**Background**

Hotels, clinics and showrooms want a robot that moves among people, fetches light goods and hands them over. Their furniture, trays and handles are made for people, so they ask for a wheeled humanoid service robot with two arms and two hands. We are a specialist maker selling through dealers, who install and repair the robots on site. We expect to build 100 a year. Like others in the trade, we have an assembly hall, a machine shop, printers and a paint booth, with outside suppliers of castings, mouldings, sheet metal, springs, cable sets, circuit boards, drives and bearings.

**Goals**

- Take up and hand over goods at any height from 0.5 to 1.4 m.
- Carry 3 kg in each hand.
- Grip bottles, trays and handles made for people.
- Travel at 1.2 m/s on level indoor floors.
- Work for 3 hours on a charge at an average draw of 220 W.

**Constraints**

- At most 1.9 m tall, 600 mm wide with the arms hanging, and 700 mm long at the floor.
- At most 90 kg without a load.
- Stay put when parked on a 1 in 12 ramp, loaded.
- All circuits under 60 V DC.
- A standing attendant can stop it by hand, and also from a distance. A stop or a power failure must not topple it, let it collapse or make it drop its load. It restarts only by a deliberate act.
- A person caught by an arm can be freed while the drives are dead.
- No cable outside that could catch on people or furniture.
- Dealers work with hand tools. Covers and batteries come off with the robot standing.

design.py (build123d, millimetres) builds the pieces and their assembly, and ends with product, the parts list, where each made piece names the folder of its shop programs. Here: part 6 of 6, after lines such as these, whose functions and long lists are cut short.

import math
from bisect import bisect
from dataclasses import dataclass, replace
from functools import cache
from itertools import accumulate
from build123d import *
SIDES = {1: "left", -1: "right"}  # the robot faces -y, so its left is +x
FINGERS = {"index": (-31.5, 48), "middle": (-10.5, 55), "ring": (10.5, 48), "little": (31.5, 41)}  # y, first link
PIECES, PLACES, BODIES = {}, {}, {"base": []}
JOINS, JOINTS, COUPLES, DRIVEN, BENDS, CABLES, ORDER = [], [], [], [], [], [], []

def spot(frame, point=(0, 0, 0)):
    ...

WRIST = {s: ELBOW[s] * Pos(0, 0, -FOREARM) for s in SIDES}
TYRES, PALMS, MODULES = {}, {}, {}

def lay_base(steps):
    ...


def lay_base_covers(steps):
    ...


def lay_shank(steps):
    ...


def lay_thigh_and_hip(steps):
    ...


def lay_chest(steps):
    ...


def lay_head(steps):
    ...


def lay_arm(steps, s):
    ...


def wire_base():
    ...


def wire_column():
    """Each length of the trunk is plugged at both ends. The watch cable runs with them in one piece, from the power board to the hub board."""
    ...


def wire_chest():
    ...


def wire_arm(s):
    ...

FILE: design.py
def lay_out():
    for lay in (lay_base, lay_shank, lay_thigh_and_hip, lay_chest, lay_head):
        lay(ORDER)
    for s in SIDES:
        lay_arm(ORDER, s)
        wire_arm(s)
    lay_base_covers(ORDER)
    for wire in (wire_base, wire_column, wire_chest):
        wire()


def copies(name):
    maker, arguments, _ = PIECES[name]
    shape = maker(*arguments)
    return [place * shape for place in PLACES[name]]


def arms(**angles):
    """The same angles for both arms."""
    return {f"{side} {joint.replace('_', ' ')}": angle for side in SIDES.values() for joint, angle in angles.items()}


def grip(fingers, thumb):
    return arms(**{f"{name}_1": fingers for name in FINGERS}, thumb_1=thumb)


SHOW = [
    {"move": {"roll": 400, "neck yaw": -30, **arms(shoulder_roll=14, elbow=35), **grip(-10, -25)}, "seconds": 1.2},
    {"move": {"ankle": 42, "knee": 84, "hip": 54, "neck yaw": 0, "neck pitch": 22,
              **arms(shoulder_pitch=48, shoulder_roll=12, arm_twist=-12, elbow=45, wrist_tilt=15, wrist_bend=-12, thumb_swing=35)}, "seconds": 1.6},
    {"move": {**arms(shoulder_roll=6, wrist_bend=8), **grip(18, -10)}, "seconds": 0.9},
    {"move": {"ankle": 8, "knee": 16, "hip": 8, "neck pitch": 0, **arms(shoulder_pitch=15, elbow=88, forearm_twist=35, wrist_tilt=0)}, "seconds": 1.3},
    {"move": {"waist yaw": 50, "waist roll": 7, "neck yaw": 25, **arms(shoulder_pitch=40, elbow=58, forearm_twist=70), **grip(0, -25)}, "seconds": 1.3},
]

if __name__ == "__main__":
    lay_out()
    assembly = Compound(children=[
        *copies("Chassis"),  # Chassis
        *copies("Castor beam"),  # Castor beam
        *copies("Screw M6x20"),  # Screw M6x20
        *copies("Castor head"),  # Castor head
        *copies("Castor fork"),  # Castor fork
        *copies("Castor spring"),  # Castor spring
        *copies("Castor arm"),  # Castor arm
        *copies("Castor wheel"),  # Castor wheel
        *copies("Wheel bracket"),  # Wheel bracket
        *copies("Hub stator"),  # Hub stator
        *copies("Hub wheel"),  # Hub wheel
        *copies("Screw M6x16"),  # Screw M6x16
        *copies("Range sensor"),  # Range sensor
        *copies("Screw M4x14"),  # Screw M4x14
        *copies("Wheel driver"),  # Wheel driver
        *copies("Screw M4x10"),  # Screw M4x10
        *copies("Contactor"),  # Contactor
        *copies("Safety relay"),  # Safety relay
        *copies("Radio stop receiver"),  # Radio stop receiver
        *copies("Brake resistor"),  # Brake resistor
        *copies("Terminal fuse"),  # Terminal fuse
        *copies("Nut M6"),  # Nut M6
        *copies("Power board"),  # Power board
        *copies("Standoff M3x8"),  # Standoff M3x8
        *copies("Power socket"),  # Power socket
        *copies("Socket 2x2"),  # Socket 2x2
        *copies("Socket 2x6"),  # Socket 2x6
        *copies("Socket 2x7"),  # Socket 2x7
        *copies("Signal socket"),  # Signal socket
        *copies("Trunk socket"),  # Trunk socket
        *copies("Socket 2x3"),  # Socket 2x3
        *copies("Socket 1x2"),  # Socket 1x2
        *copies("Socket 2x5"),  # Socket 2x5
        *copies("Socket 1x4"),  # Socket 1x4
        *copies("Screw M3x6"),  # Screw M3x6
        *copies("Skirt block"),  # Skirt block
        *copies("Screw M3x16"),  # Screw M3x16
        *copies("Shank plate left"),  # Shank plate left
        *copies("Motor housing 32"),  # Motor housing 32
        *copies("Bearing 6805 inner"),  # Bearing 6805 inner
        *copies("Bearing 6805 outer"),  # Bearing 6805 outer
        *copies("Brake disc 32"),  # Brake disc 32
        *copies("Brake 32"),  # Brake 32
        *copies("Stator 32"),  # Stator 32
        *copies("Windings 32"),  # Windings 32
        *copies("Rotor shaft 32"),  # Rotor shaft 32
        *copies("Rotor 32"),  # Rotor 32
        *copies("Bearing 6707 inner"),  # Bearing 6707 inner
        *copies("Bearing 6707 outer"),  # Bearing 6707 outer
        *copies("Wave generator 32"),  # Wave generator 32
        *copies("Wave washer 44"),  # Wave washer 44
        *copies("End cover 32"),  # End cover 32
        *copies("Circular spline 32"),  # Circular spline 32
        *copies("Gear housing 32"),  # Gear housing 32
        *copies("Output ring 32"),  # Output ring 32
        *copies("Output bearing 32"),  # Output bearing 32
        *copies("Flexspline 32"),  # Flexspline 32
        *copies("Wire tube 32"),  # Wire tube 32
        *copies("Screw M8x16"),  # Screw M8x16
        *copies("Screw M5x60"),  # Screw M5x60
        *copies("Bearing 6704 inner"),  # Bearing 6704 inner
        *copies("Bearing 6704 outer"),  # Bearing 6704 outer
        *copies("Motor encoder ring 35"),  # Motor encoder ring 35
        *copies("Output encoder ring 20"),  # Output encoder ring 20
        *copies("Driver board large"),  # Driver board large
        *copies("Screw M2.5x6"),  # Screw M2.5x6
        *copies("Bus socket large"),  # Bus socket large
        *copies("Idler cap 32"),  # Idler cap 32
        *copies("Screw M4x16"),  # Screw M4x16
        *copies("Shank post"),  # Shank post
        *copies("Screw M5x16"),  # Screw M5x16
        *copies("Shank plate right"),  # Shank plate right
        *copies("Screw M5x25"),  # Screw M5x25
        *copies("Cable clip"),  # Cable clip
        *copies("Ankle cowl"),  # Ankle cowl
        *copies("Screw M2x6"),  # Screw M2x6
        *copies("Shank cover front"),  # Shank cover front
        *copies("Screw M3x10"),  # Screw M3x10
        *copies("Knee cowl front"),  # Knee cowl front
        *copies("Shank cover back"),  # Shank cover back
        *copies("Knee cowl back"),  # Knee cowl back
        *copies("Bearing 6808 inner"),  # Bearing 6808 inner
        *copies("Bearing 6808 outer"),  # Bearing 6808 outer
        *copies("Ankle cheek left"),  # Ankle cheek left
        *copies("Ankle cheek right"),  # Ankle cheek right
        *copies("Spring pin 5x16"),  # Spring pin 5x16
        *copies("Thigh plate left"),  # Thigh plate left
        *copies("Screw M5x12"),  # Screw M5x12
        *copies("Thigh post"),  # Thigh post
        *copies("Hip block"),  # Hip block
        *copies("Motor housing 25"),  # Motor housing 25
        *copies("Brake disc 25"),  # Brake disc 25
        *copies("Brake 25"),  # Brake 25
        *copies("Screw M2.5x16"),  # Screw M2.5x16
        *copies("Stator 25"),  # Stator 25
        *copies("Windings 25"),  # Windings 25
        *copies("Rotor shaft 25"),  # Rotor shaft 25
        *copies("Rotor 25"),  # Rotor 25
        *copies("Wave generator 25"),  # Wave generator 25
        *copies("End cover 25"),  # End cover 25
        *copies("Circular spline 25"),  # Circular spline 25
        *copies("Gear housing 25"),  # Gear housing 25
        *copies("Output ring 25"),  # Output ring 25
        *copies("Output bearing 25"),  # Output bearing 25
        *copies("Flexspline 25"),  # Flexspline 25
        *copies("Wire tube 25"),  # Wire tube 25
        *copies("Screw M4x50"),  # Screw M4x50
        *copies("Idler cap 25"),  # Idler cap 25
        *copies("Screw M4x20"),  # Screw M4x20
        *copies("Cap 25"),  # Cap 25
        *copies("Hip cover front"),  # Hip cover front
        *copies("Hip cover back"),  # Hip cover back
        *copies("Thigh plate right"),  # Thigh plate right
        *copies("Thigh panel front"),  # Thigh panel front
        *copies("Screw ST2.9x16"),  # Screw ST2.9x16
        *copies("Thigh panel back"),  # Thigh panel back
        *copies("Thigh cover left"),  # Thigh cover left
        *copies("Thigh cover right"),  # Thigh cover right
        *copies("Chest floor"),  # Chest floor
        *copies("Waist bracket"),  # Waist bracket
        *copies("Screw M5x14"),  # Screw M5x14
        *copies("Hub board"),  # Hub board
        *copies("Button socket"),  # Button socket
        *copies("Waist boss"),  # Waist boss
        *copies("Belly front"),  # Belly front
        *copies("Belly back"),  # Belly back
        *copies("Chest side"),  # Chest side
        *copies("Motor housing 20"),  # Motor housing 20
        *copies("Bearing 6702 inner"),  # Bearing 6702 inner
        *copies("Bearing 6702 outer"),  # Bearing 6702 outer
        *copies("Brake disc 20"),  # Brake disc 20
        *copies("Brake 20"),  # Brake 20
        *copies("Screw M2x12"),  # Screw M2x12
        *copies("Stator 20"),  # Stator 20
        *copies("Windings 20"),  # Windings 20
        *copies("Rotor shaft 20"),  # Rotor shaft 20
        *copies("Rotor 20"),  # Rotor 20
        *copies("Wave generator 20"),  # Wave generator 20
        *copies("Wave washer 27"),  # Wave washer 27
        *copies("End cover 20"),  # End cover 20
        *copies("Circular spline 20"),  # Circular spline 20
        *copies("Gear housing 20"),  # Gear housing 20
        *copies("Output ring 20"),  # Output ring 20
        *copies("Output bearing 20"),  # Output bearing 20
        *copies("Flexspline 20"),  # Flexspline 20
        *copies("Wire tube 20"),  # Wire tube 20
        *copies("Screw M3x30"),  # Screw M3x30
        *copies("Bearing 6700 inner"),  # Bearing 6700 inner
        *copies("Bearing 6700 outer"),  # Bearing 6700 outer
        *copies("Motor encoder ring 20"),  # Motor encoder ring 20
        *copies("Output encoder ring 10"),  # Output encoder ring 10
        *copies("Driver board small"),  # Driver board small
        *copies("Lead root"),  # Lead root
        *copies("Cap 20"),  # Cap 20
        *copies("Screw M3x14"),  # Screw M3x14
        *copies("Screw M3x25"),  # Screw M3x25
        *copies("Chest top"),  # Chest top
        *copies("Servo case"),  # Servo case
        *copies("Servo output"),  # Servo output
        *copies("Screw M2.5x14"),  # Screw M2.5x14
        *copies("Neck post"),  # Neck post
        *copies("Screw M3x20"),  # Screw M3x20
        *copies("Screw M4x12"),  # Screw M4x12
        *copies("Sensor panel"),  # Sensor panel
        *copies("Depth camera"),  # Depth camera
        *copies("Loudspeaker"),  # Loudspeaker
        *copies("Service ports"),  # Service ports
        *copies("Computer panel"),  # Computer panel
        *copies("Computer"),  # Computer
        *copies("Screw M3x8"),  # Screw M3x8
        *copies("Fan"),  # Fan
        *copies("Screw M3x22"),  # Screw M3x22
        *copies("Chest shell front"),  # Chest shell front
        *copies("Screw ST2.9x13"),  # Screw ST2.9x13
        *copies("Chest shell back"),  # Chest shell back
        *copies("Stop button body"),  # Stop button body
        *copies("Stop button nut"),  # Stop button nut
        *copies("Stop button head"),  # Stop button head
        *copies("Release button body"),  # Release button body
        *copies("Release button nut"),  # Release button nut
        *copies("Release button"),  # Release button
        *copies("Key switch body"),  # Key switch body
        *copies("Key switch nut"),  # Key switch nut
        *copies("Key switch"),  # Key switch
        *copies("Side insert left"),  # Side insert left
        *copies("Side insert right"),  # Side insert right
        *copies("Screw M2.5x10"),  # Screw M2.5x10
        *copies("Head bracket"),  # Head bracket
        *copies("Neck sleeve front"),  # Neck sleeve front
        *copies("Screw M2.5x8"),  # Screw M2.5x8
        *copies("Neck sleeve back"),  # Neck sleeve back
        *copies("Display"),  # Display
        *copies("Screw M3x12"),  # Screw M3x12
        *copies("Head shell"),  # Head shell
        *copies("Head rim"),  # Head rim
        *copies("Visor"),  # Visor
        *copies("Shoulder shaft"),  # Shoulder shaft
        *copies("Shoulder yoke"),  # Shoulder yoke
        *copies("Bus coupling"),  # Bus coupling
        *copies("Upper arm link"),  # Upper arm link
        *copies("Cable bush 14"),  # Cable bush 14
        *copies("Motor housing 17"),  # Motor housing 17

        *copies("Brake disc 17"),  # Brake disc 17
        *copies("Brake 17"),  # Brake 17
        *copies("Stator 17"),  # Stator 17
        *copies("Windings 17"),  # Windings 17
        *copies("Rotor shaft 17"),  # Rotor shaft 17
        *copies("Rotor 17"),  # Rotor 17
        *copies("Wave generator 17"),  # Wave generator 17
        *copies("End cover 17"),  # End cover 17
        *copies("Circular spline 17"),  # Circular spline 17
        *copies("Gear housing 17"),  # Gear housing 17
        *copies("Output ring 17"),  # Output ring 17
        *copies("Output bearing 17"),  # Output bearing 17
        *copies("Flexspline 17"),  # Flexspline 17
        *copies("Wire tube 17"),  # Wire tube 17
        *copies("Cap 17"),  # Cap 17
        *copies("Elbow ring"),  # Elbow ring
        *copies("Shoulder crank"),  # Shoulder crank
        *copies("Shoulder shell left front"),  # Shoulder shell left front
        *copies("Screw M2x8"),  # Screw M2x8
        *copies("Upper arm shell left front"),  # Upper arm shell left front
        *copies("Shoulder shell left back"),  # Shoulder shell left back
        *copies("Upper arm shell left back"),  # Upper arm shell left back
        *copies("Elbow bracket"),  # Elbow bracket
        *copies("Forearm band"),  # Forearm band
        *copies("Forearm spine"),  # Forearm spine
        *copies("Cable bush 17"),  # Cable bush 17
        *copies("Guide sheave"),  # Guide sheave
        *copies("Bar sheave"),  # Bar sheave
        *copies("Pin 4x20"),  # Pin 4x20
        *copies("Conduit bar"),  # Conduit bar
        *copies("Finger motor"),  # Finger motor
        *copies("Finger motor shaft"),  # Finger motor shaft
        *copies("Countersunk screw M2x8"),  # Countersunk screw M2x8
        *copies("Spool"),  # Spool
        *copies("Set screw M2x3"),  # Set screw M2x3
        *copies("Pinch screw M2.5"),  # Pinch screw M2.5
        *copies("Wrist drum"),  # Wrist drum
        *copies("Pinch screw M3"),  # Pinch screw M3
        *copies("Tendon block"),  # Tendon block
        *copies("Screw M2.5x20"),  # Screw M2.5x20
        *copies("Hand board"),  # Hand board
        *copies("Bus socket small"),  # Bus socket small
        *copies("Spacer"),  # Spacer
        *copies("Palm left"),  # Palm left
        *copies("Wrist collar"),  # Wrist collar
        *copies("Set screw M2.5x6"),  # Set screw M2.5x6
        *copies("Finger link 48"),  # Finger link 48
        *copies("Knuckle roller"),  # Knuckle roller
        *copies("Middle link"),  # Middle link
        *copies("Pin 2x8"),  # Pin 2x8
        *copies("Pin 3x16"),  # Pin 3x16
        *copies("Fingertip"),  # Fingertip
        *copies("Finger pad"),  # Finger pad
        *copies("Finger link 55"),  # Finger link 55
        *copies("Finger link 41"),  # Finger link 41
        *copies("Pin 3x80"),  # Pin 3x80
        *copies("Thumb base left"),  # Thumb base left
        *copies("Pin 6x14"),  # Pin 6x14
        *copies("Thumb link"),  # Thumb link
        *copies("Thumb tip"),  # Thumb tip
        *copies("Pin 3x20"),  # Pin 3x20
        *copies("Hand cover"),  # Hand cover
        *copies("Screw ST2.9x9.5"),  # Screw ST2.9x9.5
        *copies("Wrist cross"),  # Wrist cross
        *copies("Wrist pulley"),  # Wrist pulley
        *copies("Pin 3x8"),  # Pin 3x8
        *copies("Pivot screw"),  # Pivot screw
        *copies("Forearm shell front"),  # Forearm shell front
        *copies("Countersunk screw M2x6"),  # Countersunk screw M2x6
        *copies("Forearm shell back"),  # Forearm shell back
        *copies("Cuff A"),  # Cuff A
        *copies("Screw M2x16"),  # Screw M2x16
        *copies("Cuff B"),  # Cuff B
        *copies("Shoulder shell right front"),  # Shoulder shell right front
        *copies("Upper arm shell right front"),  # Upper arm shell right front
        *copies("Shoulder shell right back"),  # Shoulder shell right back
        *copies("Upper arm shell right back"),  # Upper arm shell right back
        *copies("Palm right"),  # Palm right
        *copies("Thumb base right"),  # Thumb base right
        *copies("Battery"),  # Battery
        *copies("Pod shell left"),  # Pod shell left
        *copies("Pod window"),  # Pod window
        *copies("Light pipe"),  # Light pipe
        *copies("Status light"),  # Status light
        *copies("Countersunk screw M3x10"),  # Countersunk screw M3x10
        *copies("Pod shell right"),  # Pod shell right
        *copies("Tail shell"),  # Tail shell
        *copies("Charge socket"),  # Charge socket
        *copies("Charge socket nut"),  # Charge socket nut
        *copies("Power button body"),  # Power button body
        *copies("Power button nut"),  # Power button nut
        *copies("Power button"),  # Power button
        *copies("Reset button body"),  # Reset button body
        *copies("Reset button nut"),  # Reset button nut
        *copies("Reset button"),  # Reset button
    ])
    product = {
        "name": "Wheeled humanoid service robot",
        "yearly": 100,
        "pieces": {name: entry for name, (_, _, entry) in PIECES.items()},
        "bodies": BODIES,
        "joins": JOINS,
        "joints": JOINTS,
        "couples": COUPLES,
        "bends": BENDS,
        "drives": DRIVEN,
        "tools": [{"on": PALMS[side], "at": spot(WRIST[s], (-35, 0, -85)), "payload_kg": 3} for s, side in SIDES.items()],
        "rolls": {"along": [0, -1, 0], "wheels": [list(pair) for pair in TYRES.items()]},
        # Rails
        #   pack 51.2 V, 40 A: two fused 25.6 V 16 Ah packs in series; the thin lead to the power board has a 7.5 A fuse on the contactor's stud, and the charging socket 5 A of its own
        #   drives 51.2 V, 10 A steady, 40 A peak: pack, contactor, power board; from 59.3 V down to 58.7 V its chopper burns braking energy in the resistor
        #   logic 51.2 V, 4 A: taken ahead of the contactor, fused on the power board, through the power button; a core of the trunk takes it to the hub board
        #   run 51.2 V, 3 A: from the drive rail through the safety relay's instant contact; it alone feeds the gate drivers and the brake of every module
        #   coil 24 V, 0.5 A: from the logic rail, to safety relay and radio receiver; through the relay's delayed contact, to the precharge relay (for 1 s at most) and the contactor
        #   12 V, 3 A on each hand board; 12 V, 0.5 A from each wheel driver; 12 V and USB 5 V from the computer
        # Loads
        #   ankle, knee, hip, waist roll, waist yaw: a large driver board each (15 A peak), on the trunk: two twin cores of 2.5 mm2 behind 25 A, logic, run and CAN, plugged at both ends of each length
        #   shoulder pitch and roll, arm twist, elbow, forearm twist: a small driver board each (8 A peak), on the arm bus: two cores of 1 mm2 behind 10 A, logic behind 0.5 A, run behind 1.5 A, and CAN;
        #     these boards have soldered leads, which meet in latching couplings
        #   each module's brake: its board's brake output, by the blue leads; its two encoder rings: sensors under the same board
        #   hub motors with brakes and encoders: a wheel driver each, behind 15 A, by the 5 mm motor cable; lidars and status lights: that driver's 12 V
        #   finger motors with encoders: bridges on the hand board, behind its 3 A fuse; wrist servos: a 2 A fuse each on that board; neck servos: the hub board, behind 3 A
        #   computer: the hub board's logic rail; camera, loudspeaker, ports, display and fan: the computer
        # Data
        #   four CAN buses at 1 Mbit/s, each a line with 120 ohm at both ends, and a crystal on each board: column and wheels (7 drives), each arm (8), neck (2); at 130 bit a frame, 8 nodes allow 480 Hz
        #   the lidars: RS-485, through their wheel drivers and the watch cable
        # Stop
        #   two channels run from the safety relay through the chest's button (by the watch cable), the tail's button and the radio stop; the first also passes the brake resistor's thermal cut-out
        #   if either opens, the run rail drops at once: every module loses its torque and closes its brake, hands and neck lose their supply, and the wheel drivers stop at 1 m/s2; the contactor drops 1.8 s later
        #   the relay closes again only by the reset button, and only if the contactor's mirror contact shows it open; the computer stays on, and the power button turns off all rails
        #   release button: while it is held and the drive rail is dead, the logic rail feeds the run line of both arms; their brakes open, the shorted windings let them sink, and the fingers open
        #   the column's brakes get that current only while the key is turned as well, and then only the one that the computer names opens
        "cables": CABLES,
        "order": ORDER,  # each lead is plugged in as its joint closes, and tendons are tightened before the forearm shells go on
        "show": SHOW,
        "spec": {"grams": 80000, "volts": 51.2, "watts": 220, "run_hours": 3},
    }
